**Background**

Growers, nurseries and trial stations want to spray, scan and weed beds where a tractor is too heavy. They need a remote-controlled, battery-driven tracked chassis that straddles the bed and carries their own tools on a frame. A small maker of field machines builds it to order, about 30 a year, each for one customer whose bed width stays the same.

The maker has a general metal shop (welding, folding, sawing, turning, milling). Suppliers nearby do castings, galvanising, laser and waterjet cutting, plastics, gears, coatings, rubber and electronics.

**Goals**

- Carry 100 kg of tools. Their clamps fit 40 mm square bar and should sit no higher than 750 mm.
- Pass over a crop 950 mm wide and 550 mm high.
- Reach 2.5 km/h, climb a 20% slope on soft soil with full payload, and turn on the spot.
- Run at 48 V with 1,600 W of drive power, for 2 hours of mixed work per charge.
- Keep mean ground pressure under 15 kPa at full payload.

**Constraints**

- At most 1,950 mm wide and 1,650 mm long, for the customers' trailers.
- At most 250 kg without tools, the limit of a farm workshop hoist. A worn track must be changeable with that hoist and hand tools.
- Works in rain and mud, is hosed down, and crosses stones and kerbs at a slant without bending.
- Emergency stops to ISO 13850, within reach from both sides and effective even if software fails. The machine must hold on the slope with power off.
- Selling price about €15,000, so parts and labour should stay under €8,500, with no more than €2,000 of special tooling.

## Design

## What bed, slope and kerb ask

I specify 200 kg for the chassis, but my group-by-group estimate comes to 229 kg. I size with the heavier figure plus payload: 329 kg, or 3,227 N.

- **Slope:** 3,227 × 0.196 = 632 N of climb, plus 475 N of soil drag (I assume 15% of the load on the ground). Together 1,107 N, or 554 N a track.
- **Turning on the spot:** with friction 0.6 and 836 mm of ground contact, the moment is 0.6 × 3,227 × 0.836 / 4 = 405 N m. Over 1.376 m between track centres that is 294 N, plus 242 N of drag: 536 N a track.
- **Kerb:** half the weight on one wheel, times 2.5 for the knock, gives 4 kN.
- **Ground pressure:** 15 kPa under two 180 mm tracks needs 598 mm of contact.

## Where the motors go

| Choice | Taken | Rejected |
|---|---|---|
| Drive | Gearmotor above the track, chain 15:25 down to the axle | Same gearmotor directly on the axle: 2.55 × 20 × 0.78 = 40 N m rated, or 926 N from both tracks; the slope needs 1,107 N. The motor would also sit in the mud |
| Motor sprocket | Bearing beside it | Overhung: 2.6 kN × 115 mm on a 25 mm shaft gives 195 MPa, reversing every turn |
| Frame width | Welded, fixed | Sliding, bolted joints: cost and play for an adjustment nobody uses |
| Road wheels | Rigid beam | Sprung bogies: more pivots and cost, at under 3 km/h |

Each track housing has its deck at 400 mm. Posts 240 mm tall carry the tool grid, and the gearmotors stand between deck and grid. The grid's top is then at 680 mm and its underside at 640 mm, inside the window between crop and clamp height.

## The grid that tools clamp to

The clamps fix the 40 mm square section, and I use one tube, 40 × 40 × 2, for grid, posts and wheel beams. The worst case is all 100 kg at the middle of a 1,152 mm cross tube: 981 × 1,152 / 4 = 283 N m. On 3.47 cm³ that is 81 MPa, or about 91 MPa where a 6 mm vent weakens the lower wall, with about 2 mm of sag. At rest S235, which yields at 235 MPa, is enough.

## Pull at the tracks

Each side has a bought 800 W brushless motor with a 20:1 worm gearbox. The chain brings the ratio to 33.3.

| Per track | Needed | Available |
|---|---|---|
| Axle torque, slope | 554 N × 86 mm = 48 N m | 63 N m rated, 126 peak |
| Axle torque, turning | 536 N × 86 mm = 46 N m | same |
| Speed | 2.5 km/h | 90 rpm × 9 teeth × 60 mm = 2.9 km/h |
| Holding on the slope | 316 N × 86 mm = 27 N m | assumed 2 N m brake × 33.3 = 67 N m, before friction helps |

A 20:1 worm doesn't lock reliably, hence the spring brake. The motor is closed and has no fan, so the controller reduces current when it is hot. Rated torque is not for hours on end.

## Taking the chain's pull into the wall

At peak the chain pulls 79.6 N m / 30.5 mm = 2.6 kN. A self-aligning flange bearing beside the motor sprocket takes 2.6 × 162 / 118 = 3.6 kN, leaving 1 kN for the gearbox. The shaft then bends with 2.6 kN × 44 mm / 1,534 mm³, about 75 MPa. The bearing stands almost directly over the housing's outer plate, which therefore has no cut-out in its top edge.

The motor base slides 25 mm on four slots and two M10 studs, which takes up 2.2% of chain wear.

On the drive axle, the tunnel-side bearing locates the shaft. The other has 2 mm of float, so welding tolerance doesn't load either.

## Getting an endless track into a welded frame

An endless track can't enter a closed housing, so the housing is open below. Five pairs of 160 mm wheels sit on a beam, and four hangers join it to cross bars. The frame is lowered over this set until flared saddles rest on the first and last bars; M16 bolts follow. The last bar's tunnel end only rests in its saddle.

The idler uses the same wheels, and two M12 screws move it through 50 mm. A carrier roller supports the upper run, and plastic shoes catch it when it is slack.

## Pieces and processes at 30 a year

The price rules out moulds and castings. Tube, flat plate and turned parts need only jigs; tracks, gearmotors, chains and bearings are bought.

| Pieces | Material | Process and what it asks |
|---|---|---|
| Grid, posts | S235 tube | Sawn square, drilled; closed tubes need vents |
| Decks, housing plates, gussets, saddles | S235, 4–8 mm | Laser-cut, flat, welded |
| Motor bases | S235, 6 mm | Laser-cut, one fold |
| Wheel beams, hangers | S355 tube | Sawn, drilled |
| Wheel axles, cross bars | S355 | Turned; seats masked for coating |
| Drive, output, idler and carrier shafts; sprocket hubs | C45 | Turned; keyseats milled, hub keyways broached |
| Track sprockets | Wear steel 450 HB | Laser-cut; bolt holes drilled, being narrower than the 15 mm plate |
| Wheels, carrier rollers | PA6 | Turned; O-rings stop bearings creeping in the seats |
| Slide shoes | HDPE | Sawn, drilled |
| Bearing housings | Aluminium 6061-T6 | Spigot and seat turned in one chucking |
| Guards, battery box | DC01, 1.5–2 mm | Laser-cut, folded or rolled, welded |
| Tray, control plate | Aluminium 5052 | Laser-cut; tray folded |

## Battery, leads and stops

A 30 Ah pack of sixteen lithium iron phosphate cells lies strapped in a gasketed box on the tray. Fuse and protection board sit beside it. Contactor, converter and control board share a bought IP66 enclosure.

One spiral-wrapped loom runs to each motor, with slack for the sliding base. Every lead through the enclosure's glands has its own hole in the seal. Each throttle lead runs in one piece from board to controller, since water in a plug between them could give the motor a false command. The battery's leads have only the main plug, where the charger goes on; a second pair on the way would be one more to corrode and overheat.

A latching stop button faces outward under each outer rail. Both are in series with the contactor coil and the brakes, so either one cuts drive and sets the brakes without software. Board plugs differ in series or number of ways for each kind of lead.

## Assembly and service

1. Weld and coat the frame; bolt in the gearmotors.
2. Stand beam, sprocket, roller and idler in a fixture and lay the track round them.
3. Lower the frame and bolt through the plates.
4. Fit drive shafts, bearings, tensioners, chains and guards.
5. Fit tray and electrics; test both stops with the tracks lifted.

To change a track, slacken it, take off its chain guard, chain and axle sprocket, remove the drive shaft with its bearing housings, the side bolts and the idler bolts, and hoist the frame off the set.

## Check against the brief

| Target | Verdict |
|---|---|
| 100 kg payload | Met at rest: 91 MPa at the vent of the plain cross tube, 93 MPa in one that also carries the tray, against 235. Not shown on the move: a knock of 2.5 gives 233 MPa, so shock and fatigue at vent and welds must be worked out before release |
| 40 mm clamps, up to 750 mm | Met: 680 mm |
| Crop 950 × 550 mm | Met: 1,082 mm between idler bolt heads, 640 mm high |
| 2.5 km/h | Met: 2.9 km/h at rated motor speed |
| 20% slope, turn on the spot | Torque suffices; soil drag and motor heat to be tested |
| 48 V, 1,600 W | Met: two 800 W motors |
| 2 hours | To be tested: 16 × 3.2 V × 30 Ah = 1,536 Wh, which at an assumed mean of 750 W lasts 2.05 h, with no reserve; a higher mean needs a larger pack |
| 15 kPa | Met: 10.7 kPa |
| 1,950 × 1,650 mm | Met: 1,751 mm over guard screws, 1,486 mm with the idler fully out |
| 250 kg | To be tested by weighing: 200 kg specified, 229 kg by groups before stiffening |
| Track change | To be tested |
| Rain, mud, hosing | Missed at the battery's open main plug and the controllers' bare studs and programming plugs; the rest to be tested |
| Slanted kerb | Missed on my estimate |
| Stops to ISO 13850 | One a side, hard-wired, in a single channel; to be assessed and tested. A welded contactor would leave the motors live: the performance level needed must be worked out, and a second contactor added if it asks for one |
| Holding with power off | To be tested: the brake should hold 67 N m against 27 |
| €8,500, €2,000 tooling | Not costed; served by one size of square tube, laser-cut plate, shared wheels and bought drives. Parts, labour and tooling have to be added up from quotes |

The kerb is the main weak spot. Under a slanted load on one wheel, the 4 mm deck and the webs between the plate's slots may yield from about 1.1 kN, against the 4 kN wanted. A prototype must be tried at a kerb before release. Before that, the housing plates and deck must be stiffened for the 4 kN, within the 21 kg left under the hoist's limit.

Below the housing, a bare track sprocket could draw in a hand, so a 2 mm guard bolted to each housing plate covers the place where the track meets it. Fingers still fit into the 22 mm beside the track, and an arm can reach the teeth over the first road wheel: both must be assessed and closed, with a lip toward the track and a cover over that wheel, before release, and a trial in wet soil must show that mud still falls out. The guard's outer face stands 24 mm outside the track's edge and reaches down to 66 mm above the ground, so a taller stone beside the track, or a kerb met at a flat angle, can strike it first and bend it against the track: such thin sheet won't bear the 4 kN, so its lower edge must be stiffened first, and the trial at the kerb must cover this too.

The battery's main plug lies in the open, where hosing can corrode and overheat it: a sealed pair has to be chosen, with a bracket that holds it and leads laid to suit. The motor controllers' 48 V studs and programming plugs are open too, and need sealed covers. Neither these nor the changes for the kerb and the sprocket guards are in the model below yet, and each holds up its release.

The brakes have no hand release, so a machine with a flat battery can't be pushed clear. This stays open: the gearmotors need a release lever, unless the buyer agrees to do without. Laser-cut edges need deburring before coating.

design.py (build123d, millimetres) builds the pieces and their assembly, and ends with product, the parts list, where each made piece names the folder of its shop programs. Its other words: bodies: what moves as one, the first standing still; joins: how the copies of a body hold; joints: a tree, each at 0 in the pose drawn; stops: copies that meet at the end of a range; couples: gears, screws, belts and cables; rolls: how it runs on the floor; cables: drawn only; order: each copy with the way it comes from, and how far; show: about six seconds of the product at work; along: threaded on before the wire is fixed; carries: the load of its use; yearly: how many are made in a year; spec: the ratings, loads, sizes and flows of such a product; drives: what moves each axis; tools: tool points with their payload. Part 1 of 4:

FILE: design.py
"""Tracked portal chassis: a welded tube grid on two rubber track units, each chain-driven by a 48 V gearmotor.

x runs across, y along the travel from the driven end, z up. Copy 1 of a pair is the left one.
"""
import math

from build123d import *


SIDES = (-1, 1)
PITCH = {3: 0.5, 4: 0.7, 5: 0.8, 6: 1, 8: 1.25, 10: 1.5, 12: 1.75, 16: 2}  # ISO metric coarse
TAP_DRILL = {6: 5, 8: 6.8, 10: 8.5, 12: 10.2, 16: 14}
CLEARANCE = {4: 4.5, 6: 6.6, 8: 9, 10: 11, 12: 13, 16: 17}
EDGE = 0.5  # broken edges and lead-ins
ROOT = 1  # the radius under a shoulder of a shaft that turns under load

# Tube grid
WIDTH, LENGTH, HEIGHT = 1600, 1350, 680
TUBE, TUBE_WALL, TUBE_R = 40, 2, 4
VENT, DRAIN_UP = 6, 10  # lets out the hot air of welding, and water; so far above an upright's foot
BAY = 224  # over the two rails of a side
PLUG_HEAD = 5
TRACK_X = (WIDTH - BAY) / 2
RAIL_X = (BAY - TUBE) / 2  # from a track's middle
GRID_Z = HEIGHT - TUBE / 2
END_Y = (TUBE / 2, LENGTH - TUBE / 2)
CROSS_Y = [TUBE / 2 + (LENGTH - TUBE) * k / 4 for k in (1, 2, 3)]
INNER_POST_Y = [TUBE / 2 + (LENGTH - TUBE) * k / 3 for k in range(4)]
OUTER_POST_Y = (END_Y[0], LENGTH / 2, END_Y[1])
SIDE_TIE_Y = (500, CROSS_Y[2])
CENTRE_TIE_Y = ((END_Y[0] + CROSS_Y[0]) / 2, (END_Y[1] + CROSS_Y[2]) / 2)
DECK_Z = 400
OUTER_RAIL_L, INNER_RAIL_L = LENGTH - 2 * PLUG_HEAD, LENGTH - 2 * TUBE
END_TUBE_L, CROSS_TUBE_L = WIDTH - 2 * TUBE, WIDTH - 2 * BAY
SIDE_TIE_L, CENTRE_TIE_L = BAY - 2 * TUBE, CROSS_Y[0] - END_Y[0] - TUBE
POST_L = HEIGHT - TUBE - DECK_Z

# Track housing; x is measured from the track's middle
PLATE = 4
WALL_OUT = BAY / 2
WALL_IN = WALL_OUT - PLATE
SKIRT_Z, LOBE_HALF, LOBE_Z, LOBE_R = 260, 30, 198, 14
LOBE_Y = (240, 465, LENGTH - 465, LENGTH - 240)
NOSE = [(0, 345, 0), (10, 180, 45), (85, 180, 45), (180, SKIRT_Z, 15)]  # y, z, corner radius
TAIL = [(1235, SKIRT_Z, 15), (1260, 225, 15), (LENGTH, 225, 15)]
CHEVRONS, CHEVRON_Y, CHEVRON_STEP, CHEVRON_Z = 12, 300, 58, 340
CHEVRON_W, CHEVRON_RISE, CHEVRON_SWEEP = 22, 36, 32
WINDOW_Y, WINDOW_Z = (85, 218), 375  # under the gearbox, on the tunnel's side
SET_HALF = WALL_IN - 0.25  # bars and axles pass between the coated plates, which their bolts then draw in
SADDLE_W, SADDLE_T, SADDLE_Z, SADDLE_FLARE, SADDLE_PLAY = 56, 8, (-18, 26), 8, 0.8  # about the first and the last cross bar
STOP_TAB, PANEL_HOLE = (70, 60), 22.5  # a stop button looks outward under each outer rail, behind its middle post
STOP_AT = (WIDTH / 2 - TUBE_R, OUTER_POST_Y[1] + (TUBE + STOP_TAB[0]) / 2, HEIGHT - TUBE - STOP_TAB[1] / 2)
GUSSET, GUSSET_NIP = 50, 8
CROSS_PLATE_Y, CROSS_PLATE_H, THICK_PLATE = 32, 80, 6

# Rubber track 180 x 60 x 52
TRACK_W, TRACK_PITCH, TRACK_LINKS = 180, 60, 52
CARCASS, CORD, LUG_H, HORN_H = 17, 7, 19, 22  # from the inner face: outer face and steel cords; heights
TRACK_WINDOW, WINDOW_RECESS = (24, 32), (28, 44, 4)  # between two recesses stands the pad over a steel core
BELLY, BELLY_R = 16, 380  # the stiff rubber bows out between the sprocket and the first wheel

# Wheels
WHEEL_D, WHEEL_HUB_D, WHEEL_IN, WHEEL_OUT, WHEEL_HUB_OUT, WHEEL_EDGE = 160, 90, 42, 78, 88, 2
WHEEL_Z = LUG_H + CARCASS + WHEEL_D / 2
WHEEL_Y = [255 + 209 * k for k in range(5)]
WHEEL_POCKET_D, WHEEL_POCKET_DEEP, WHEEL_POCKET_R = (60, 128), 22, 3  # in the face toward the beam
WHEEL_BEARING, CARRIER_BEARING, DRIVE_BEARING = (20, 42, 12), (25, 47, 12), (25, 52, 18)  # 6004, 6005, self-aligning 2205
WHEEL_ABUTMENT, CARRIER_ABUTMENT = 27, 32  # as wide as the inner rings: 145 MPa with the M12 bolts at 60 N m and all M16 at 100 N m
BEAM_Y = (215, 1135)
BAR_Y, BAR_Z, BAR_HOLE, BAR_D = LOBE_Y, 280, 24.25, 24
BOLTED_BAR_Y = {-1: BAR_Y[:3], 1: BAR_Y}  # toward the tunnel and outward; the last bar's inner end only lies in its saddle
HANGER_Z = (WHEEL_Z + TUBE / 2, BAR_Z + 18)
SHOE_Z, SHOE_W, SHOE_L, SHOE_H = HANGER_Z[1] + THICK_PLATE, 25, 120, 30  # a slack upper run lies on the shoes, its horns 8 over the hangers
SHOE_SCREWS, SHOE_SEAT, SHOE_HOLE, SHOE_COUNTERBORE = (-10, 10), 12, 8.2, 14  # shoulder screws seat on the steel, so that the plastic bears no preload
END_GAP, END_WASHER = 0.5, 4  # a shaft ends short of what its end screw clamps, under a thick washer
NYLON_PRESS, BOND_PLAY, NYLON_FLOAT = 0.08, 0.04, 1.5  # a nylon seat's grip, an aluminium seat's gap for its adhesive, room for the long roller to swell
RING_CORD, RING_GROOVE = 2, (1.55, 2.7)  # an O-ring keeps each bearing from creeping in warm or wet nylon; depth and width
IDLER_Y, IDLER_Z, IDLER_TRAVEL = 1305, 255, (-40, 10)
CARRIER_Y, CARRIER_Z, CARRIER_D, CARRIER_WAIST = 1015, 305, 90, 42
BLOCK_T, BLOCK_Y, BLOCK_Z, TENSION_RISE = 25, (-22, 13), (-15, 35), 20  # about the idler's axis
LUG_W, LUG_TALL, LUG_PLAY = 30, 40, 0.4  # a self-locking nut is the tension screw's collar
TENSION_X, TENSION_Z = WALL_OUT + BLOCK_T / 2, IDLER_Z + TENSION_RISE

# Drive axle
DRIVE_Y, DRIVE_Z = 60, 255
TEETH, SPROCKET_T, ROOT_R, TIP_R, TOOTH_FOOT, TOOTH_TIP = 9, 15, 79, 95, 28, 13
HUB_BORE, HUB_D, HUB_SPAN, HUB_FLANGE_D, HUB_FLANGE_T, HUB_PCD = 30, 50, (-30, 35), 100, 12, 74
COLLAR_D = 36
FLANGE_D, FLANGE_T, FLANGE_PCD, FLANGE_BOSS_D, FLANGE_BOSS_T, FLANGE_SCALLOP = 100, 12, 82, 84, 10, 15
SPIGOT_D, FLANGE_LIP_D, PILOT_PLAY = 62, 44, 0.7
SEAT_IN = WALL_OUT + 1
SEAT_OUT = SEAT_IN + DRIVE_BEARING[2]
FLOAT = 2  # the bearing on the chain's side stands so far off its lip, and slides in its seat; the other one locates the shaft
SLIDE_FIT, KEY_PLAY = 0.04, 0.06  # off a shaft where a hub is pushed on by hand; on a hub's keyway, as D10
KEY_W, KEY_H, KEY_DEEP, KEY_HUB_DEEP, LONG_KEY, SHORT_KEY = 8, 7, 4, 3.3, 50, 25  # DIN 6885 A

# Chain 08B-1 to ISO 606
CHAIN_PITCH, CHAIN_ROLLER, CHAIN_LINKS, CHAIN_TEETH, CHAIN_CENTRES = 12.7, 8.51, 56, (25, 15), 227.7
CHAIN_X, CHAIN_WHEEL_T, CHAIN_WHEEL_L, CHAIN_BORE = 162, 7.2, 28, 25
CHAIN_HUB_IN, CHAIN_FACE = CHAIN_X + CHAIN_WHEEL_T / 2 - CHAIN_WHEEL_L, CHAIN_X + CHAIN_WHEEL_T / 2
CHAIN_KEY_X = CHAIN_HUB_IN + EDGE + SHORT_KEY / 2
SET_SCREW_X = CHAIN_X - CHAIN_WHEEL_L / 2
CHAIN_R = [CHAIN_PITCH / 2 / math.sin(math.pi / n) for n in CHAIN_TEETH]
CHAIN_TAPER = math.asin((CHAIN_R[0] - CHAIN_R[1]) / CHAIN_CENTRES)
CHAIN_RUN = CHAIN_CENTRES * math.cos(CHAIN_TAPER) / CHAIN_PITCH

# Gearmotor, about its output axis
OUTPUT_Z = 471
CHAIN_ANGLE = math.degrees(math.asin((OUTPUT_Z - DRIVE_Z) / CHAIN_CENTRES))
OUTPUT_Y = DRIVE_Y + CHAIN_CENTRES * math.cos(math.radians(CHAIN_ANGLE))
DRIVE_KEY_ANGLE = CHAIN_ANGLE + 90 - math.degrees(CHAIN_TAPER)
OUTPUT_KEY_ANGLE = DRIVE_KEY_ANGLE - (math.ceil(CHAIN_RUN) - CHAIN_RUN) * 360 / CHAIN_TEETH[1]
GEAR_W, GEAR_FRONT, GEAR_BACK, GEAR_COVER_T, GEAR_HUB, MOTOR_BACK = 90, -46, 86, 8, 46, 276
WORM_Z, WORM_RATIO = 50, 20  # size 50
GEAR_FEET = [(x, y) for x in (-33, 33) for y in (-32, 38)]
MOTOR_GLAND_Y, MOTOR_TAIL_COVER, OUTPUT_D = 264, 24, 30
OUTPUT_END = GEAR_HUB + 1  # the shaft floats in the gearbox's hub, as the support bearing locates it
BASE_W, BASE_Y, BASE_H, BASE_BEND_R, BASE_TRAVEL = 140, (68, 245), 58, 8, (-3, 22)  # the travel takes up 2.2% of wear in the chain
BASE_BOLTS = [(x, y) for x in (-58, 58) for y in (130, 225)]
BASE_TOP = DECK_Z + THICK_PLATE
STUD_X, STUD_Z = 34, 442

# Support bearing beside the motor sprocket: a self-aligning two-bolt flange unit BLF205, upright on a wing of the base
# At peak torque it takes 3.6 kN of its static 7.8, the gearbox 1 kN, and the shaft bends with 115 N m, 75 MPa.
SUPPORT_BOLTS, SUPPORT_HOLE, SUPPORT_EAR_D, SUPPORT_W, SUPPORT_FLANGE_T, SUPPORT_BOSS = 76, 10, 19, 71, 11, (62, 20)
SUPPORT_RING_D, SUPPORT_RING = 34, (3.5, 30.5)  # its inner ring, from the mounting face
SUPPORT_X = CHAIN_HUB_IN - SUPPORT_RING[1]
UPRIGHT_W, UPRIGHT_T, UPRIGHT_TOP_R, UPRIGHT_HOLE = 72, 8, 12, 34
WING_X, WING_W = WALL_OUT + 2, UPRIGHT_W + 8

# Chain guard
THIN = 1.5
GUARD_R, GUARD_X = (68, 53), (128, 184)
GUARD_TOP_Y = OUTPUT_Y + sum(BASE_TRAVEL) / 2
GUARD_CENTRES = math.hypot(GUARD_TOP_Y - DRIVE_Y, OUTPUT_Z - DRIVE_Z)
GUARD_ANGLE = math.degrees(math.atan2(OUTPUT_Z - DRIVE_Z, GUARD_TOP_Y - DRIVE_Y))
GUARD_TAPER = math.asin((GUARD_R[0] - GUARD_R[1]) / GUARD_CENTRES)
GUARD_SEAM, GUARD_SEAM_GAP, GUARD_PLAY = 85, 0.4, 1
GUARD_FACE_T, GUARD_BOSSES, GUARD_BOSS_D = 2, (75, 138), 20  # the bosses stand so far up from the drive axle
PILLAR_L, PILLAR_STUD = 50, 10  # M6 hexagon pillars hold the back on the bosses, and carry the face
GUARD_BACK_X = GUARD_X[1] - GUARD_FACE_T - PILLAR_L - THIN

# Sprocket guard, where the track meets the sprocket below the housing: y, z, corner radius
SPROCKET_GUARD = [(-6, 190, 8), (94, 96, 0), (150, 65, 10), (205, 80, 15), (205, 290, 10), (176, 290, 10), (115, 225, 0), (-20, 225, 8)]
SPROCKET_GUARD_BOLTS = [(68, 191), (190, 275)]

# Tray and what stands on it
TRAY_X, TRAY_Y, TRAY_T, TRAY_LIP = (-356, 456), (285, 790), 2, 28
TRAY_LIP_HOLE, TRAY_LIP_STEP, TRAY_LIP_HOLE_Z = 9, 234, 16
RIVET_NUT_HEAD, RIVET_NUT_HOLE, TRAY_HOLE = 10, 9, 7.5  # flush heads, so that the tray lies on the tubes
CLINCH = {3: 4.2, 4: 5.4, 6: 8.7}  # holes for self-clinching nuts and standoffs
TRAY_TOP = HEIGHT + TRAY_T
CONTROLLER, CONTROLLER_BASE, CONTROLLER_HOLES = (128, 144, 58), 14, (104, 120)
CONTROLLERS = [(-238, CROSS_Y[1] - CONTROLLER_HOLES[1] / 2, 0), (386, 487, 180)]  # x, y, turn
CONTROLLER_SCREWS = [(x + i * CONTROLLER_HOLES[0] / 2, y + j * CONTROLLER_HOLES[1] / 2) for x, y, _ in CONTROLLERS for j in SIDES for i in SIDES]
PHASE_POSTS, SUPPLY_POSTS, POST_TOP = [(-28, y) for y in (-2, 26, 54)], [(26, 10), (26, 42)], 66
RIB_TOP, SOCKET_TOP = 68, 70
RIVET_X = (CONTROLLER_SCREWS[2][0], CONTROLLER_SCREWS[3][0], 400)
RIVET_NUTS = [(x, y) for y in CROSS_Y[:2] for x in RIVET_X]
TRAY_SCREWS = [p for p in RIVET_NUTS if p not in CONTROLLER_SCREWS]
BATTERY_AT, BATTERY, BATTERY_SKIRT, LID_PLAY = (116, 530), (346, 296, 133), 19, 0.4
FOAM_T, FOAM_SET, GASKET_W = 5, 3.5, 10  # closed-cell EPDM, free and squeezed 30%
LID_RISE = THIN + FOAM_SET  # the lid's top over the box's rim
BATTERY_LID_SCREWS, LID_SCREW_DOWN, LID_HOLE = [-147 + 98 * k for k in range(4)], 7, 5
CATCH, CATCH_DROP = 1, 13  # the lid screw that holds the catch's upper leaf; the lower leaf's screw under it
GLANDS, GLAND_HOLE = [(-108, 78), (-78, 90)], {16: 16.2, 20: 20.2}  # y and z on the box's right wall
PACK, PACK_Z, PAD = (280, 216, 117), THIN + FOAM_SET, (30, 212)  # on pads, and against one on the left wall
PACK_AT = (PACK_Z + (PACK[0] - BATTERY[0]) / 2, -10)
STRAP_X, STRAP_T, STRAP_SPAN, STRAP_H = [PACK_AT[0] + x for x in (-100, 100)], 2, PACK[1] + 1, PACK[2] + 2 * FOAM_SET  # inside
STRAP_SCREWS, STRAP_L = 242, 262  # the box's floor screws hold the straps
BATTERY_FEET = [(x, PACK_AT[1] + s * STRAP_SCREWS / 2) for x in STRAP_X for s in SIDES]
BMS, BMS_SCREWS, BMS_STUDS, BMS_STUD_H = (16, 140, 80), (-55, 55), (-30, 30), 8
BMS_AT = (BATTERY[0] / 2 - THIN - BMS[0] / 2, 20, 65)  # its middle, on the right wall
CRADLE_T, CRADLE_CHEEK = 25, 20  # hard EVA, round the pack's right end
SHELF, FUSE_AT, FUSE_STUD, FUSE_H = (90, 36, 20), (-10, 126, 88), 15, 20  # behind the pack, its studs up, where a socket reaches them
CONTROL_AT, CONTROL, CONTROL_LID_H = (128, 735), (320, 100, 70), 15  # behind the battery
CONTROL_WALL, CONTROL_CORNER, CONTROL_SEAL = 3.5, 15, (1.6, 2, 0.5)  # the lid's seal: width, depth of its groove, squeeze
CONTROL_FEET, CONTROL_BOSSES, CONTROL_LID_SCREWS = [[(i * x, j * y) for i in SIDES for j in SIDES] for x, y in ((138, 24), (122, 32), (153, 43))]
CONTROL_PLATE, CONTROL_PLATE_Z = (288, 84, 2), 10
CONTROL_FLOOR = CONTROL_PLATE_Z + CONTROL_PLATE[2]
BOARD, BOARD_X, BOARD_HOLES, STANDOFF_H = (100, 70, 1.6), -93, (90, 60), 8
RECEIVER_AT, MINUS_POST_AT, CONVERTER_X, CONVERTER_FUSE_X, CONTACTOR_X, EAR_Y = (-27, 14), (-27, -28), 14, 54, 88, 32
SWITCH_AT = (-28, 49)  # x and z on the rear wall
EARS = [(x, j * EAR_Y) for x in (CONVERTER_X, CONVERTER_FUSE_X, CONTACTOR_X) for j in SIDES]
GLAND_Y, GLAND_Z, TRUNK_GLAND_Z = 19, 53, 24  # in the control box's ends
MAIN_D, SUPPLY_D, PHASE_D, SIGNAL_D, BRAKE_D, COAX_D = 8, 6, 5, 4, 3.5, 2  # leads; the first three are 16, 10 and 4 mm2
# a gland's seal has a hole for each lead: diameter and place
BRANCH_HOLES = [(SUPPLY_D, (-3.5, -1.5)), (SUPPLY_D, (3.5, -1.5)), (BRAKE_D, (0, 4))]
SIGNAL_HOLES = [(SIGNAL_D, (-3, -1.5)), (SIGNAL_D, (3, -1.5)), (COAX_D, (0, 4))]
BOARD_PLUGS = {"J1": (38, -16), "J2": (38, -2), "J3": (38, 12), "J4": (-30, 26), "J5": (22, 26), "J6": (24, -28), "J7": (-26, -28), "J8": (-2, -28), "J10": (-32, 0)}
BATTERY_TOP = TRAY_TOP + BATTERY[2] + LID_RISE
HANDSET_AT, AERIAL_AT = (110, 545), (-80, 540)
STUB_AERIAL_AT = (110, 660)  # upright on the battery's lid, clear of metal all round
MAIN_PLUG, MAIN_PLUG_AT = (104, 46, 20), (425, 440, 25)  # its place: x, y, turn
LEAD_PLUGS_AT = [(-188, 450, TRAY_TOP), (448, 380, TRAY_TOP)]


# ---------------------------------------------------------------- features

def rod(d, z0, z1, at=(0, 0), mode=Mode.ADD):
    with Locations((*at, (z0 + z1) / 2)):
        Cylinder(d / 2, z1 - z0, mode=mode)


def block(xs, ys, zs, mode=Mode.ADD):
    with Locations((sum(xs) / 2, sum(ys) / 2, sum(zs) / 2)):
        Box(xs[1] - xs[0], ys[1] - ys[0], zs[1] - zs[0], mode=mode)


def both(half):
    return (-half, half)


def stepped(*steps, bore=False):
    """The contour (diameter, z) of steps (d, from, to, chamfer at from, chamfer at to)."""
    way, points = 2 if bore else -2, []
    for d, z0, z1, c0, c1 in steps:
        points += [(d + way * c0, z0), (d, z0 + c0)] if c0 else [(d, z0)]
        points += [(d, z1 - c1), (d + way * c1, z1)] if c1 else [(d, z1)]
    return [p for k, p in enumerate(points) if k == 0 or p != points[k - 1]]


def roots(contour):
    """The inside corners under a shaft's shoulders."""
    return [min(a, b) for a, b in zip(contour, contour[1:]) if a[1] == b[1] and abs(a[0] - b[0]) > 2 * ROOT]


def half_section(outside, inside=None):
    inside = inside or [(0, outside[0][1]), (0, outside[-1][1])]
    with BuildSketch(Plane.XZ, mode=Mode.PRIVATE) as section:
        with BuildLine():
            Polyline(*[(d / 2, z) for d, z in outside + inside[::-1]], close=True)
        make_face()
    return section.sketch


def drill_depth(d, depth):
    return depth + 3 * PITCH[d]


def tapped_end(d, depth, z, way):
    """A blind thread in the end face at z, which looks along way."""
    core, deep = TAP_DRILL[d], drill_depth(d, depth)
    shape = [(d + 2 * EDGE, 0), (d, EDGE), (d, depth), (core, depth), (core, deep), (0, deep + 0.3 * core)]
    with BuildSketch(Plane.XZ, mode=Mode.PRIVATE) as hole:
        with BuildLine():
            Polyline((0, z), *[(w / 2, z - way * h) for w, h in shape], close=True)
        make_face()
    revolve(hole.sketch, Axis.Z, mode=Mode.SUBTRACT)


def keyseat(d, z, length):
    with BuildSketch(Plane.YZ.offset(d / 2 - KEY_DEEP), mode=Mode.PRIVATE) as seat:
        with Locations((0, z)):
            SlotOverall(length, KEY_W, rotation=90)
    extrude(seat.sketch, amount=2 * KEY_DEEP, mode=Mode.SUBTRACT)


def keyway(bore, zs):
    block((0, bore / 2 + KEY_HUB_DEEP), both((KEY_W + KEY_PLAY) / 2), zs, Mode.SUBTRACT)


def round_corners(sketch, corners):
    for x, y, r in corners:
        if r:
            fillet(sketch.vertices().sort_by_distance((x, y, 0))[0], r)


# ---------------------------------------------------------------- tubes

def vent(x=0):
    return (x, "-Z", VENT, 1)


# each tube: length, and holes (x, the face that is drilled, diameter, walls)
TUBES = {
    "outer_rail": (OUTER_RAIL_L, []),
    "inner_rail": (INNER_RAIL_L, [vent()]),
    "end_tube": (END_TUBE_L, [vent(WIDTH / 8)]),
    "tray_tube": (CROSS_TUBE_L, [(x, "+Z", RIVET_NUT_HOLE, 1) for x in RIVET_X]),
    "cross_tube": (CROSS_TUBE_L, [vent()]),
    "side_tie": (SIDE_TIE_L, [vent()]),
    "centre_tie": (CENTRE_TIE_L, [vent()]),
    "post": (POST_L, [vent(DRAIN_UP - POST_L / 2)]),
    "wheel_beam": (BEAM_Y[1] - BEAM_Y[0], [(y - sum(BEAM_Y) / 2, "+Z", BAR_HOLE, 2) for y in WHEEL_Y]),
    "hanger": (HANGER_Z[1] - HANGER_Z[0], [(BAR_Z - sum(HANGER_Z) / 2, "+Z", BAR_HOLE, 2), vent(DRAIN_UP + HANGER_Z[0] - sum(HANGER_Z) / 2)]),
}


def square_tube(length, holes):
    with BuildPart() as tube:
        with BuildSketch(Plane.YZ):
            RectangleRounded(TUBE, TUBE, TUBE_R)
            RectangleRounded(TUBE - 2 * TUBE_WALL, TUBE - 2 * TUBE_WALL, TUBE_R - TUBE_WALL, mode=Mode.SUBTRACT)
        extrude(amount=length / 2, both=True)
        for x, face, d, walls in holes:
            rod(d, *(both(TUBE) if walls == 2 else (0, TUBE) if face == "+Z" else (-TUBE, 0)), (x, 0), Mode.SUBTRACT)
            if d == RIVET_NUT_HOLE:
                with Locations((x, 0, TUBE / 2)):
                    CounterSinkHole(d / 2, RIVET_NUT_HEAD / 2, TUBE_WALL, 90)
    return tube.part


def make_outer_rail():
    return square_tube(*TUBES["outer_rail"])


def make_inner_rail():
    return square_tube(*TUBES["inner_rail"])


def make_end_tube():
    return square_tube(*TUBES["end_tube"])


def make_tray_tube():
    return square_tube(*TUBES["tray_tube"])


def make_cross_tube():
    return square_tube(*TUBES["cross_tube"])


def make_side_tie():
    return square_tube(*TUBES["side_tie"])


def make_centre_tie():
    return square_tube(*TUBES["centre_tie"])


def make_post():
    return square_tube(*TUBES["post"])


def make_wheel_beam():
    return square_tube(*TUBES["wheel_beam"])


def make_hanger():
    return square_tube(*TUBES["hanger"])


# ---------------------------------------------------------------- plate and sheet

def housing_plate(way, window=()):
    """Drawn with the product's y and z. The housing is open below, so that the frame is lowered over the endless track."""
    lobes = [p for y in LOBE_Y for p in ((y - LOBE_HALF, SKIRT_Z, 8), (y, LOBE_Z, LOBE_R), (y + LOBE_HALF, SKIRT_Z, 8))]
    outline = [(0, DECK_Z, 0), *NOSE, *lobes, *TAIL, (LENGTH, DECK_Z, 0), *window]
    half = CHEVRON_W / 2
    chevron = [(-half, 0), (CHEVRON_SWEEP - half, -CHEVRON_RISE), (CHEVRON_SWEEP + half, -CHEVRON_RISE), (half, 0), (CHEVRON_SWEEP + half, CHEVRON_RISE), (CHEVRON_SWEEP - half, CHEVRON_RISE)]
    with BuildPart() as plate:
        with BuildSketch() as side:
            with BuildLine():
                Polyline(*[p[:2] for p in outline], close=True)
            make_face()
            round_corners(side, outline)
            with Locations(*[(CHEVRON_Y + k * CHEVRON_STEP, CHEVRON_Z) for k in range(CHEVRONS)]):
                Polygon(*chevron, align=None, mode=Mode.SUBTRACT)
            with Locations(*[(y, BAR_Z) for y in BOLTED_BAR_Y[way]], (CARRIER_Y, CARRIER_Z)):
                Circle(CLEARANCE[16] / 2, mode=Mode.SUBTRACT)
            with Locations((IDLER_Y + sum(IDLER_TRAVEL) / 2, IDLER_Z)):
                SlotOverall(IDLER_TRAVEL[1] - IDLER_TRAVEL[0] + 12, CLEARANCE[12], mode=Mode.SUBTRACT)
            with Locations((DRIVE_Y, DRIVE_Z)):
                Circle((SPIGOT_D + PILOT_PLAY) / 2, mode=Mode.SUBTRACT)
                with PolarLocations(FLANGE_PCD / 2, 4, 45):
                    Circle(CLEARANCE[8] / 2, mode=Mode.SUBTRACT)
            with Locations(*SPROCKET_GUARD_BOLTS):
                Circle(CLEARANCE[8] / 2, mode=Mode.SUBTRACT)
        extrude(amount=PLATE, dir=(0, 0, 1))
    return plate.part


def make_side_plate():
    return housing_plate(-1, [(WINDOW_Y[1], DECK_Z, 0), (WINDOW_Y[1], WINDOW_Z, 3), (WINDOW_Y[0], WINDOW_Z, 3), (WINDOW_Y[0], DECK_Z, 0)])


def make_outer_plate():
    """Whole along its top, so that the chain's pull goes from the support bearing straight down into it."""
    return housing_plate(1)


def make_sprocket_guard():
    """Drawn with the product's y and z. Its lower edge stays behind the track's lugs, so that a stone straight ahead meets the track first; one beside the track can still strike it."""
    with BuildPart() as cover:
        with BuildSketch() as outline:
            Polygon(*[p[:2] for p in SPROCKET_GUARD], align=None)
            round_corners(outline, SPROCKET_GUARD)
            with Locations((DRIVE_Y, DRIVE_Z)):
                Circle(FLANGE_D / 2 + 2, mode=Mode.SUBTRACT)
            with Locations(*SPROCKET_GUARD_BOLTS):
                Circle(CLEARANCE[8] / 2, mode=Mode.SUBTRACT)
        extrude(amount=GUARD_FACE_T, dir=(0, 0, 1))
    return cover.part


def make_bar_saddle():
    """Its flared notch finds a cross bar as the frame is lowered, and stops with the bolt holes in line."""
    r, low = (BAR_D + SADDLE_PLAY) / 2, SADDLE_Z[0]
    with BuildPart() as saddle:
        with BuildSketch() as outline:
            with Locations((0, sum(SADDLE_Z) / 2)):
                Rectangle(SADDLE_W, SADDLE_Z[1] - low)
            fillet(outline.vertices().group_by(Axis.Y)[-1], 10)
            with Locations((0, -SADDLE_PLAY / 2)):
                Circle(r, mode=Mode.SUBTRACT)
            flank = [(r + SADDLE_FLARE, low), (r, low + SADDLE_FLARE), (r, -SADDLE_PLAY / 2)]
            Polygon(*flank, *[(-x, y) for x, y in flank[::-1]], align=None, mode=Mode.SUBTRACT)
        extrude(amount=SADDLE_T)
    return saddle.part


def make_hanger_cap():
    with BuildPart() as cap:
        with BuildSketch():
            RectangleRounded(TUBE - TUBE_WALL, TUBE - TUBE_WALL, TUBE_R - TUBE_WALL / 2)
            with Locations(*[(0, y) for y in SHOE_SCREWS]):
                Circle(6 / 2, mode=Mode.SUBTRACT)
        extrude(amount=THICK_PLATE)
    return cap.part


def make_slide_shoe():
    """Runs between the two rows of guide horns."""
    with BuildPart() as shoe:
        with BuildSketch(Plane.YZ):
            Trapezoid(SHOE_L, SHOE_H, 45, align=(Align.CENTER, Align.MIN))
        extrude(amount=SHOE_W / 2, both=True)
        with Locations(*[(0, y, SHOE_H) for y in SHOE_SCREWS]):
            CounterBoreHole(SHOE_HOLE / 2, SHOE_COUNTERBORE / 2, SHOE_H - SHOE_SEAT)
    return shoe.part


def make_stop_tab():
    with BuildPart() as tab:
        with BuildSketch() as outline:
            Rectangle(*STOP_TAB)
            fillet(outline.vertices().group_by(Axis.Y)[0].sort_by(Axis.X)[-1], 20)
            Circle(PANEL_HOLE / 2, mode=Mode.SUBTRACT)
        extrude(amount=PLATE)
    return tab.part


def make_deck():
    with BuildPart() as deck:
        with BuildSketch():
            Rectangle(2 * WALL_IN, LENGTH, align=(Align.CENTER, Align.MIN))
            with Locations(*BASE_BOLTS):
                Circle(CLEARANCE[8] / 2, mode=Mode.SUBTRACT)
        extrude(amount=PLATE)
    return deck.part


def make_gusset():
    with BuildPart() as gusset:
        with BuildSketch():
            Polygon((GUSSET_NIP, 0), (GUSSET, 0), (GUSSET, 2), (2, GUSSET), (0, GUSSET), (0, GUSSET_NIP), align=None)
        extrude(amount=PLATE)
    return gusset.part


def make_cross_plate():
    with BuildPart() as plate:
        with BuildSketch():
            Rectangle(SIDE_TIE_L, CROSS_PLATE_H, align=(Align.CENTER, Align.MIN))
            with Locations(*[(s * STUD_X, STUD_Z - DECK_Z) for s in SIDES]):
                Circle(CLEARANCE[10] / 2, mode=Mode.SUBTRACT)
        extrude(amount=THICK_PLATE)
    return plate.part


def make_tension_lug():
    with BuildPart() as lug:
        with BuildSketch() as outline:
            Rectangle(LUG_W, LUG_TALL, align=(Align.MIN, Align.CENTER))
            fillet(outline.vertices().group_by(Axis.X)[-1], 10)
            with Locations((BLOCK_T / 2, 0)):
                Circle(CLEARANCE[12] / 2, mode=Mode.SUBTRACT)
        extrude(amount=THICK_PLATE)
    return lug.part


def make_tension_block():
    with BuildPart() as slider:
        block(both(BLOCK_T / 2), BLOCK_Y, BLOCK_Z)
        with Locations(Plane.YZ):
            Hole(CLEARANCE[12] / 2)
        with Locations(Plane((0, 0, TENSION_RISE), (1, 0, 0), (0, 1, 0))):
            Hole(12 / 2)
    return slider.part


def make_motor_base():
    """The left one: its wing reaches out over the outer plate."""
    outer, front, back = BASE_BEND_R + THICK_PLATE, OUTPUT_Y - WING_W / 2, OUTPUT_Y + WING_W / 2
    corners = [(BASE_Y[0], 0, outer), (BASE_Y[1], 0, 0), (BASE_Y[1], THICK_PLATE, 0), (BASE_Y[0] + THICK_PLATE, THICK_PLATE, BASE_BEND_R), (BASE_Y[0] + THICK_PLATE, BASE_H, 0), (BASE_Y[0], BASE_H, 0)]
    with BuildPart() as base:
        with BuildSketch(Plane.YZ) as section:
            Polygon(*[p[:2] for p in corners], align=None)
            round_corners(section, corners)
        extrude(amount=BASE_W / 2, both=True)
        with BuildSketch() as wing:
            Polygon((-BASE_W / 2, front), (-BASE_W / 2, back + WING_X - BASE_W / 2), (-WING_X, back), (-WING_X, front), align=None)
            fillet(wing.vertices().group_by(Axis.X)[0], 4)
        extrude(amount=THICK_PLATE)
        with BuildSketch():
            with Locations(*[(x, y - sum(BASE_TRAVEL) / 2) for x, y in BASE_BOLTS]):
                SlotOverall(BASE_TRAVEL[1] - BASE_TRAVEL[0] + 8, CLEARANCE[8], rotation=90)
        extrude(amount=THICK_PLATE, mode=Mode.SUBTRACT)
        with Locations(*[Plane((x, OUTPUT_Y + y, 0), z_dir=(0, 0, -1)) for x, y in GEAR_FEET]):
            CounterSinkHole(CLEARANCE[6] / 2, COUNTERSINK_M6 / 2, THICK_PLATE, 90)
        with Locations(*[Plane((s * STUD_X, BASE_Y[0], STUD_Z - DECK_Z), z_dir=(0, -1, 0)) for s in SIDES]):
            Hole(CLEARANCE[10] / 2, THICK_PLATE)
    return base.part


def make_right_motor_base():
    with BuildPart() as base:
        mirror(make_motor_base(), about=Plane.YZ)
    return base.part


def make_bearing_upright():
    """Drawn about the output shaft."""
    foot = BASE_TOP - OUTPUT_Z
    outline = [(-UPRIGHT_W / 2, foot, 0), (UPRIGHT_W / 2, foot, 0), (UPRIGHT_W / 2, 0, 30), *[(s * UPRIGHT_TOP_R, SUPPORT_BOLTS / 2 + UPRIGHT_TOP_R, UPRIGHT_TOP_R) for s in (1, -1)], (-UPRIGHT_W / 2, 0, 30)]
    with BuildPart() as upright:
        with BuildSketch() as plate:
            Polygon(*[p[:2] for p in outline], align=None)
            round_corners(plate, outline)
            Circle(UPRIGHT_HOLE / 2, mode=Mode.SUBTRACT)
            with GridLocations(0, SUPPORT_BOLTS, 1, 2):
                Circle(8 / 2, mode=Mode.SUBTRACT)
        extrude(amount=UPRIGHT_T)
    return upright.part


def guard_outline(inset):
    (r0, r1), a = [r - inset for r in GUARD_R], GUARD_TAPER
    low, high = [[(x + r * math.sin(a), s * r * math.cos(a)) for s in SIDES] for x, r in ((0, r0), (GUARD_CENTRES, r1))]
    with BuildSketch(mode=Mode.PRIVATE) as outline:
        with BuildLine():
            ThreePointArc(low[1], (-r0, 0), low[0])
            Line(low[0], high[0])
            ThreePointArc(high[0], (GUARD_CENTRES + r1, 0), high[1])
            Line(high[1], low[1])
        make_face()
    return outline.sketch


def make_guard_face():
    with BuildPart() as face:
        extrude(guard_outline(0), amount=GUARD_FACE_T, dir=(0, 0, 1))
        for x in GUARD_BOSSES:
            rod(CLEARANCE[6], 0, GUARD_FACE_T, (x, 0), Mode.SUBTRACT)
    return face.part


def make_guard_back():
    """Shuts the guard toward the track, round the bearing housing and the support bearing's ring."""
    with BuildPart() as back:
        extrude(guard_outline(THIN + GUARD_PLAY), amount=THIN, dir=(0, 0, 1))
        with BuildSketch():
            Circle(FLANGE_D / 2 + 2)
            with Locations((GUARD_CENTRES, 0)):
                SlotCenterToCenter(BASE_TRAVEL[1] - BASE_TRAVEL[0], SUPPORT_RING_D + 4, rotation=-GUARD_ANGLE)
            with Locations(*[(x, 0) for x in GUARD_BOSSES]):
                Circle(CLEARANCE[6] / 2)
        extrude(amount=THIN, mode=Mode.SUBTRACT)
    return back.part


GUARD_RIM_W = GUARD_X[1] - GUARD_FACE_T - GUARD_X[0]
GUARD_SEAM_PLACE = Location((0, 0, 0), (0, 0, math.degrees(GUARD_TAPER))) * Location((GUARD_SEAM, -GUARD_R[0], 0))


def make_guard_rim():
    with BuildPart() as rim:
        extrude(guard_outline(0), amount=GUARD_RIM_W, dir=(0, 0, 1))
        extrude(guard_outline(THIN), amount=GUARD_RIM_W, dir=(0, 0, 1), mode=Mode.SUBTRACT)
        with Locations(GUARD_SEAM_PLACE):
            Box(GUARD_SEAM_GAP, 4 * THIN, 4 * GUARD_RIM_W, mode=Mode.SUBTRACT)
    return rim.part


def make_track_sprocket():
    foot = math.sqrt(ROOT_R**2 - (TOOTH_FOOT / 2) ** 2)
    with BuildPart() as sprocket:
        with BuildSketch(mode=Mode.PRIVATE) as tooth:
            Polygon((foot, -TOOTH_FOOT / 2), (TIP_R, -TOOTH_TIP / 2), (TIP_R, TOOTH_TIP / 2), (foot, TOOTH_FOOT / 2), align=None)
            fillet(tooth.vertices().group_by(Axis.X)[-1], 4)
        with BuildSketch():
            Circle(ROOT_R)
            with PolarLocations(0, TEETH):
                add(tooth.sketch)
            Circle((HUB_D + PILOT_PLAY) / 2, mode=Mode.SUBTRACT)
            with PolarLocations(HUB_PCD / 2, 4, 45):
                Circle(CLEARANCE[10] / 2, mode=Mode.SUBTRACT)
        extrude(amount=SPROCKET_T)
    return sprocket.part


BATTERY_BOLTS = [(BATTERY_AT[0] + x, BATTERY_AT[1] + y) for x, y in BATTERY_FEET]
CONTROL_BOLTS = [(CONTROL_AT[0] + x, CONTROL_AT[1] + y) for x, y in CONTROL_FEET]
TRAY_NUTS = [p for p in CONTROLLER_SCREWS if p not in RIVET_NUTS] + BATTERY_BOLTS


def make_tray():
    depth, middle = TRAY_Y[1] - TRAY_Y[0], sum(TRAY_X) / 2
    with BuildPart() as tray:
        with BuildSketch(Plane.YZ.offset(TRAY_X[0])):
            with Locations((sum(TRAY_Y) / 2, 0)):
                RectangleRounded(depth, 2 * TRAY_LIP, 2 * TRAY_T, align=(Align.CENTER, Align.MIN))
            with Locations((sum(TRAY_Y) / 2, TRAY_T)):
                RectangleRounded(depth - 2 * TRAY_T, 2 * TRAY_LIP, TRAY_T, align=(Align.CENTER, Align.MIN), mode=Mode.SUBTRACT)
        extrude(amount=TRAY_X[1] - TRAY_X[0])
        with BuildSketch(Plane.XZ) as lip:
            with Locations((middle, TRAY_LIP / 2)):
                Rectangle(TRAY_X[1] - TRAY_X[0], TRAY_LIP)
            fillet(lip.vertices().group_by(Axis.Y)[-1], 6)
            with Locations((middle, TRAY_LIP_HOLE_Z)):
                with GridLocations(TRAY_LIP_STEP, 0, 4, 1):
                    Circle(TRAY_LIP_HOLE / 2, mode=Mode.SUBTRACT)
        extrude(amount=-LENGTH, mode=Mode.INTERSECT)
        for d, places in ((TRAY_HOLE, RIVET_NUTS), (CLINCH[6], TRAY_NUTS), (LID_HOLE, CONTROL_BOLTS)):
            for at in places:
                rod(d, 0, TRAY_T, at, Mode.SUBTRACT)
    return tray.part


BATTERY_LID = (BATTERY[0] + 2 * (THIN + LID_PLAY), BATTERY[1] + 2 * (THIN + LID_PLAY), BATTERY_SKIRT)


def channel_section(span, high, inset=0):
    """The outside of a channel that is bent at one thickness, or its inside."""
    with BuildSketch(mode=Mode.PRIVATE) as section:
        with Locations((0, inset)):
            Rectangle(span - 2 * inset, high - inset, align=(Align.CENTER, Align.MIN))
        fillet(section.vertices().group_by(Axis.Y)[0], 2 * THIN - inset)
    return section.sketch


def channel(length, span, high):
    """A floor with its two long walls; an end is welded tight into each mouth."""
    with BuildSketch(Plane.YZ, mode=Mode.PRIVATE) as section:
        add(channel_section(span, high))
        add(channel_section(span, high, THIN), mode=Mode.SUBTRACT)
    extrude(section.sketch, amount=length / 2, both=True)


def make_battery_box():
    with BuildPart() as box:
        channel(*BATTERY)
        for at in BATTERY_FEET:
            rod(CLEARANCE[6], 0, THIN, at, Mode.SUBTRACT)
        with BuildSketch(Plane.XZ):
            with Locations(*[(x, BATTERY[2] - LID_SCREW_DOWN) for x in BATTERY_LID_SCREWS]):
                Circle(CLINCH[4] / 2)
        extrude(amount=BATTERY[1], both=True, mode=Mode.SUBTRACT)
        with BuildSketch(Plane.XZ):
            with Locations((BATTERY_LID_SCREWS[CATCH], BATTERY[2] - LID_SCREW_DOWN - CATCH_DROP)):
                Circle(CLINCH[4] / 2)
        extrude(amount=BATTERY[1], mode=Mode.SUBTRACT)
    return box.part


def channel_end(size, holes=()):
    with BuildPart() as end:
        extrude(channel_section(*size[1:], THIN), amount=THIN)
        for d, at in holes:
            rod(d, 0, THIN, at, Mode.SUBTRACT)
    return end.part


def make_battery_end():
    return channel_end(BATTERY)


def make_battery_gland_end():
    return channel_end(BATTERY, [(GLAND_HOLE[16], at) for at in GLANDS] + [(CLEARANCE[4], (BMS_AT[1] + y, BMS_AT[2])) for y in BMS_SCREWS])


def make_battery_lid():
    with BuildPart() as lid:
        channel(*BATTERY_LID)
        with BuildSketch(Plane.XZ):
            with Locations(*[(x, LID_RISE + LID_SCREW_DOWN) for x in BATTERY_LID_SCREWS]):
                Circle(LID_HOLE / 2)
        extrude(amount=BATTERY[1], both=True, mode=Mode.SUBTRACT)
    return lid.part


def make_lid_end():
    return channel_end(BATTERY_LID)


def make_lid_gasket():
    with BuildPart() as gasket:
        with BuildSketch():
            Rectangle(*BATTERY[:2])
            RectangleRounded(BATTERY[0] - 2 * GASKET_W, BATTERY[1] - 2 * GASKET_W, 5, mode=Mode.SUBTRACT)
        extrude(amount=FOAM_T)
    return gasket.part


def make_fuse_shelf():
    """Drawn as it is folded: its top lies on z = 0, and the flange for the wall stands at y = 0."""
    length, deep, high = SHELF
    corners = [(0, 0, 2 * THIN), (deep, 0, 0), (deep, THIN, 0), (THIN, THIN, THIN), (THIN, high, 0), (0, high, 0)]
    with BuildPart() as shelf:
        with BuildSketch(Plane.YZ) as section:
            Polygon(*[p[:2] for p in corners], align=None)
            round_corners(section, corners)
        extrude(amount=length / 2, both=True)
        for x in both(EAR_Y):
            rod(CLINCH[4], 0, THIN, (x, BATTERY[1] / 2 - THIN - FUSE_AT[1]), Mode.SUBTRACT)
    return shelf.part


def make_cell_strap():
    t, leg, foot = STRAP_T, STRAP_SPAN / 2, STRAP_L / 2
    half = [(leg, STRAP_H, t), (leg, 0, 2 * t), (foot, 0, 0), (foot, t, 0), (leg + t, t, t), (leg + t, STRAP_H + t, 2 * t)]
    corners = half + [(-y, z, r) for y, z, r in half[::-1]]
    with BuildPart() as strap:
        with BuildSketch(Plane.YZ) as section:
            Polygon(*[p[:2] for p in corners], align=None)
            round_corners(section, corners)
        extrude(amount=PAD[0] / 2, both=True)
        for y in both(STRAP_SCREWS / 2):
            rod(CLEARANCE[6], 0, t, (0, y), Mode.SUBTRACT)
    return strap.part


def make_cell_cradle():
    end, wall = PACK_AT[0] + PACK[0] / 2, BATTERY[0] / 2 - THIN
    with BuildPart() as cradle:
        with BuildSketch():
            with Locations((wall, 0)):
                RectangleRounded(wall - end + CRADLE_CHEEK, BATTERY[1] - 4 * THIN, 8, align=(Align.MAX, Align.CENTER))
            with Locations(PACK_AT):
                Rectangle(*PACK[:2], mode=Mode.SUBTRACT)
        extrude(amount=CRADLE_T)
    return cradle.part


def make_cell_pad():
    with BuildPart() as pad:
        with BuildSketch():
            RectangleRounded(*PAD, 3)
        extrude(amount=FOAM_T)
    return pad.part


STANDOFFS = [(BOARD_X + i * BOARD_HOLES[0] / 2, j * BOARD_HOLES[1] / 2) for i in SIDES for j in SIDES]
PLATE_NUTS = [*EARS, MINUS_POST_AT]


def make_control_plate():
    with BuildPart() as plate:
        with BuildSketch():
            RectangleRounded(*CONTROL_PLATE[:2], 3)
            for d, places in ((CLEARANCE[4], CONTROL_BOSSES), (CLINCH[3], STANDOFFS), (CLINCH[4], PLATE_NUTS)):
                with Locations(*places):
                    Circle(d / 2, mode=Mode.SUBTRACT)
        extrude(amount=CONTROL_PLATE[2])
    return plate.part


def make_control_board():
    with BuildPart() as board:
        with BuildSketch():
            Rectangle(*BOARD[:2])
            with GridLocations(*BOARD_HOLES, 2, 2):
                Circle(3.2 / 2, mode=Mode.SUBTRACT)
        extrude(amount=BOARD[2])
    return board.part


# ---------------------------------------------------------------- turned pieces; z is measured from the track's middle

def wheel_axle_contour(middle, end):
    seat = WHEEL_BEARING[0]
    return stepped((seat, -end, -WHEEL_IN, 1, 0), (middle, -WHEEL_IN, WHEEL_IN, EDGE, EDGE), (seat, WHEEL_IN, end, 0, 1))


def sleeve_contours(d, bore, length, edges=(EDGE, EDGE)):
    return stepped((d, 0, length, *edges)), stepped((bore, 0, length, EDGE, EDGE), bore=True)


SHOULDER = (WHEEL_IN + WHEEL_BEARING[2], WHEEL_OUT - WHEEL_BEARING[2])  # between a wheel's two bearings
# shafts: contour, then thread and its depth in each end
WHEEL_AXLE = (wheel_axle_contour(BAR_D, WHEEL_OUT - END_GAP), 8, 18)
IDLER_AXLE = (wheel_axle_contour(WHEEL_ABUTMENT, SET_HALF - END_GAP), 12, 32)
CROSS_BAR, CROSS_BAR_BORE = (stepped((BAR_D, -SET_HALF, SET_HALF, 1.5, 1.5)), 16, 33), TAP_DRILL[16]  # drawn tube 24 x 5
CARRIER_AXLE = (stepped((CARRIER_BEARING[0], END_GAP - SET_HALF, -SHOULDER[1], 1, 0), (CARRIER_ABUTMENT, -SHOULDER[1], SHOULDER[1], EDGE, EDGE), (CARRIER_BEARING[0], SHOULDER[1], SET_HALF - END_GAP, 0, 1)), 16, 33)
HUB_SEAT, CHAIN_SEAT, SUPPORT_SHOULDER = HUB_BORE - SLIDE_FIT, CHAIN_BORE - SLIDE_FIT, SUPPORT_X + SUPPORT_RING[0]
DRIVE_SHAFT = (stepped((DRIVE_BEARING[0], END_GAP - SEAT_OUT, END_GAP - SEAT_IN, 1, 0), (HUB_SEAT, END_GAP - SEAT_IN, HUB_SPAN[1], 1, 0), (COLLAR_D, HUB_SPAN[1], SEAT_IN - FLOAT, EDGE, 2),
                       (DRIVE_BEARING[0], SEAT_IN - FLOAT, SEAT_OUT, 0, 0), (CHAIN_SEAT, CHAIN_HUB_IN - 2, CHAIN_FACE - END_GAP, 0, 1)), 8, 20)
OUTPUT_SHAFT = (stepped((CHAIN_SEAT, -OUTPUT_END, OUTPUT_END, 1, 0), (OUTPUT_D, OUTPUT_END, SUPPORT_SHOULDER, EDGE, EDGE), (CHAIN_SEAT, SUPPORT_SHOULDER, CHAIN_FACE - END_GAP, 0, 1)), 8, 20)
GUARD_BOSS = (stepped((GUARD_BOSS_D, WALL_OUT, GUARD_BACK_X, EDGE, EDGE)), 6, 11)
# keyseats: diameter, middle, length
DRIVE_KEYSEATS = [(HUB_BORE, 0, LONG_KEY), (CHAIN_BORE, CHAIN_KEY_X, SHORT_KEY)]
OUTPUT_KEYSEATS = [(CHAIN_BORE, 0, LONG_KEY), (CHAIN_BORE, CHAIN_KEY_X, SHORT_KEY)]
WHEEL_SEAT, CARRIER_SEAT, DRIVE_SEAT = WHEEL_BEARING[1] - NYLON_PRESS, CARRIER_BEARING[1] - NYLON_PRESS, DRIVE_BEARING[1] + BOND_PLAY
ROLLER_SHOULDER, RING_AT = SHOULDER[1] - NYLON_FLOAT, ((WHEEL_IN + SHOULDER[0]) / 2, (SHOULDER[1] + WHEEL_OUT) / 2)
# O-ring grooves: diameter, middle
WHEEL_GROOVES = [(WHEEL_BEARING[1] + 2 * RING_GROOVE[0], z) for z in RING_AT]
CARRIER_GROOVES = [(CARRIER_BEARING[1] + 2 * RING_GROOVE[0], z) for z in both(RING_AT[1])]
# rings: outer contour, bore
CARRIER_SPACER = sleeve_contours(CARRIER_ABUTMENT + 4, CARRIER_BEARING[0] + 0.2, SET_HALF - WHEEL_OUT, (2, 1))
WHEEL_SPACER = sleeve_contours(WHEEL_ABUTMENT, WHEEL_BEARING[0] + 0.2, SHOULDER[1] - SHOULDER[0])
IDLER_SPACER = sleeve_contours(WHEEL_ABUTMENT + 5, WHEEL_BEARING[0] + 0.2, SET_HALF - WHEEL_OUT, (2.5, 1))
HUB_SPACER = sleeve_contours(COLLAR_D, HUB_BORE + 0.2, SEAT_IN + HUB_SPAN[0], (1.5, 1.5))
CHAIN_SPACER = sleeve_contours(32, CHAIN_BORE + 0.2, CHAIN_HUB_IN - SEAT_OUT + FLOAT)

ROAD_WHEEL = (stepped((WHEEL_D, WHEEL_IN, WHEEL_OUT, WHEEL_EDGE, WHEEL_EDGE), (WHEEL_HUB_D, WHEEL_OUT, WHEEL_HUB_OUT, 0, WHEEL_EDGE)),
              stepped((WHEEL_SEAT, WHEEL_IN, SHOULDER[0], 1, 0), (36, *SHOULDER, 0, 0), (WHEEL_SEAT, SHOULDER[1], WHEEL_HUB_OUT, 0, 1), bore=True))
CARRIER_ROLLER = (stepped((CARRIER_D, -WHEEL_OUT, -WHEEL_IN, WHEEL_EDGE, 0), (CARRIER_WAIST, -WHEEL_IN, WHEEL_IN, 0, 0), (CARRIER_D, WHEEL_IN, WHEEL_OUT, 0, WHEEL_EDGE)),
                  stepped((CARRIER_SEAT, -WHEEL_OUT, -ROLLER_SHOULDER, 1, 0), (41, -ROLLER_SHOULDER, -SHOULDER[1] + 3, 0, 0), (CARRIER_ABUTMENT + 1, -SHOULDER[1] + 3, SHOULDER[1] - 3, 0, 0), (41, SHOULDER[1] - 3, ROLLER_SHOULDER, 0, 0), (CARRIER_SEAT, ROLLER_SHOULDER, WHEEL_OUT, 0, 1), bore=True))
HUB_FLANGE = (SPROCKET_T / 2, SPROCKET_T / 2 + HUB_FLANGE_T)
SPROCKET_HUB = (stepped((HUB_D, HUB_SPAN[0], HUB_FLANGE[0], 1, 0), (HUB_FLANGE_D, *HUB_FLANGE, 1, 1), (HUB_D, HUB_FLANGE[1], HUB_SPAN[1], 0, 1)), stepped((HUB_BORE, *HUB_SPAN, 1, 1), bore=True))
FLANGE_FACE = WALL_OUT + FLANGE_T
FLANGE_TOP = FLANGE_FACE + FLANGE_BOSS_T
BEARING_HOUSING = (stepped((SPIGOT_D, WALL_IN, WALL_OUT, 1, 0), (FLANGE_D, WALL_OUT, FLANGE_FACE, 1, 1), (FLANGE_BOSS_D, FLANGE_FACE, FLANGE_TOP, 0, 1.5)),
                   stepped((DRIVE_SEAT, WALL_IN, SEAT_OUT, 1, 0), (FLANGE_LIP_D, SEAT_OUT, FLANGE_TOP, 0, 1), bore=True))


def shaft(contour, thread, depth, keyseats=(), ends=SIDES, bore=0):
    with BuildPart() as piece:
        revolve(half_section(contour), Axis.Z)
        for d, z in roots(contour) if keyseats else ():
            fillet([e for e in piece.edges().filter_by(GeomType.CIRCLE) if math.dist((2 * e.radius, e.arc_center.Z), (d, z)) < 0.001], ROOT)
        if bore:
            Hole(bore / 2)
        for way in ends:
            tapped_end(thread, depth, contour[-1 if way > 0 else 0][1], way)
        for seat in keyseats:
            keyseat(*seat)
    return piece.part


def ring(outside, inside, grooves=()):
    with BuildPart() as piece:
        revolve(half_section(outside, inside), Axis.Z)
        for d, z in grooves:
            rod(d, z - RING_GROOVE[1] / 2, z + RING_GROOVE[1] / 2, mode=Mode.SUBTRACT)
    return piece.part


def make_wheel_axle():
    return shaft(*WHEEL_AXLE)


def make_idler_axle():
    return shaft(*IDLER_AXLE)


def make_cross_bar():
    return shaft(*CROSS_BAR, bore=CROSS_BAR_BORE)


def make_carrier_axle():
    return shaft(*CARRIER_AXLE)


def make_drive_shaft():
    return shaft(*DRIVE_SHAFT, DRIVE_KEYSEATS)


def make_output_shaft():
    return shaft(*OUTPUT_SHAFT, OUTPUT_KEYSEATS)


def make_guard_boss():
    return shaft(*GUARD_BOSS, ends=(1,))


def make_wheel_spacer():
    return ring(*WHEEL_SPACER)


def make_idler_spacer():
    return ring(*IDLER_SPACER)


def make_carrier_spacer():
    return ring(*CARRIER_SPACER)


def make_hub_spacer():
    return ring(*HUB_SPACER)


def make_chain_spacer():
    return ring(*CHAIN_SPACER)


def make_wheel():
    (inner, outer), floor = WHEEL_POCKET_D, WHEEL_IN + WHEEL_POCKET_DEEP
    with BuildPart() as wheel:
        add(ring(*ROAD_WHEEL, WHEEL_GROOVES))
        with BuildSketch(Plane.XZ) as pocket:
            with Locations((inner / 2, floor)):
                Rectangle((outer - inner) / 2, WHEEL_POCKET_DEEP, align=(Align.MIN, Align.MAX))
            fillet(pocket.vertices().group_by(Axis.Y)[-1], WHEEL_POCKET_R)
        revolve(axis=Axis.Z, mode=Mode.SUBTRACT)
    return wheel.part


def make_carrier_roller():
    return ring(*CARRIER_ROLLER, CARRIER_GROOVES)


def make_sprocket_hub():
    with BuildPart() as hub:
        revolve(half_section(*SPROCKET_HUB), Axis.Z)
        keyway(HUB_BORE, HUB_SPAN)
        with PolarLocations(HUB_PCD / 2, 4, 45):
            rod(10, *HUB_FLANGE, mode=Mode.SUBTRACT)
    return hub.part


def make_bearing_housing():
    with BuildPart() as housing:
        revolve(half_section(*BEARING_HOUSING), Axis.Z)
        with PolarLocations(FLANGE_PCD / 2, 4, 45):
            rod(CLEARANCE[8], WALL_OUT, FLANGE_FACE, mode=Mode.SUBTRACT)
            rod(FLANGE_SCALLOP, FLANGE_FACE, FLANGE_TOP, mode=Mode.SUBTRACT)
    return housing.part


# ---------------------------------------------------------------- bought: track and chain

APPROACH = Vector(WHEEL_Y[0] - DRIVE_Y, WHEEL_Z - DRIVE_Z)
BELLY_AT = Vector(DRIVE_Y, DRIVE_Z) + APPROACH / 2 + APPROACH.normalized().rotate(Axis.Z, 90) * (BELLY_R - WHEEL_D / 2 - BELLY)
# the circles that the track runs round, in turn: y, z, radius
TRACK_WHEELS = [(DRIVE_Y, DRIVE_Z, ROOT_R), (BELLY_AT.X, BELLY_AT.Y, BELLY_R), (WHEEL_Y[0], WHEEL_Z, WHEEL_D / 2), (WHEEL_Y[-1], WHEEL_Z, WHEEL_D / 2), (IDLER_Y, IDLER_Z, WHEEL_D / 2), (CARRIER_Y, CARRIER_Z, CARRIER_D / 2)]


def track_path():
    """For each wheel: y, z, radius, the outward angle at which the track arrives, its wrap, and the straight run after it."""
    pairs = list(zip(TRACK_WHEELS, TRACK_WHEELS[1:] + TRACK_WHEELS[:1]))
    spans = [math.dist(a[:2], b[:2]) for a, b in pairs]
    leave = [math.atan2(b[1] - a[1], b[0] - a[0]) - math.acos((a[2] - b[2]) / d) for (a, b), d in zip(pairs, spans)]
    return [(*a, leave[k - 1], (leave[k] - leave[k - 1]) % math.tau, math.sqrt(spans[k] ** 2 - (a[2] - b[2]) ** 2)) for k, (a, b) in enumerate(pairs)]


def track_outline(out):
    arcs = [[(y + (r + out) * math.cos(a + f * wrap), z + (r + out) * math.sin(a + f * wrap)) for f in (0, 0.5, 1)] for y, z, r, a, wrap, _ in track_path()]
    with BuildSketch(Plane.YZ, mode=Mode.PRIVATE) as outline:
        with BuildLine():
            for arc, after in zip(arcs, arcs[1:] + arcs[:1]):
                ThreePointArc(*arc)
                Line(arc[2], after[0])
        make_face()
    return outline.sketch


def track_place(link):
    """The place on the inner face, z outward, so many pitches on from the window that holds the keyed tooth."""
    path = track_path()
    whole = sum((r + CORD) * wrap + run for _, _, r, _, wrap, run in path)
    s = ((math.radians(DRIVE_KEY_ANGLE) - path[0][3]) % math.tau * (ROOT_R + CORD) + link * whole / TRACK_LINKS) % whole
    for y, z, r, a, wrap, run in path:
        if s <= (r + CORD) * wrap + run:
            turn = a + min(s / (r + CORD), wrap)
            on, normal = max(s - (r + CORD) * wrap, 0), Vector(0, math.cos(turn), math.sin(turn))
            return Plane(Vector(0, y, z) + normal * r + Vector(0, -normal.Z, normal.Y) * on, (1, 0, 0), normal).location
        s -= (r + CORD) * wrap + run
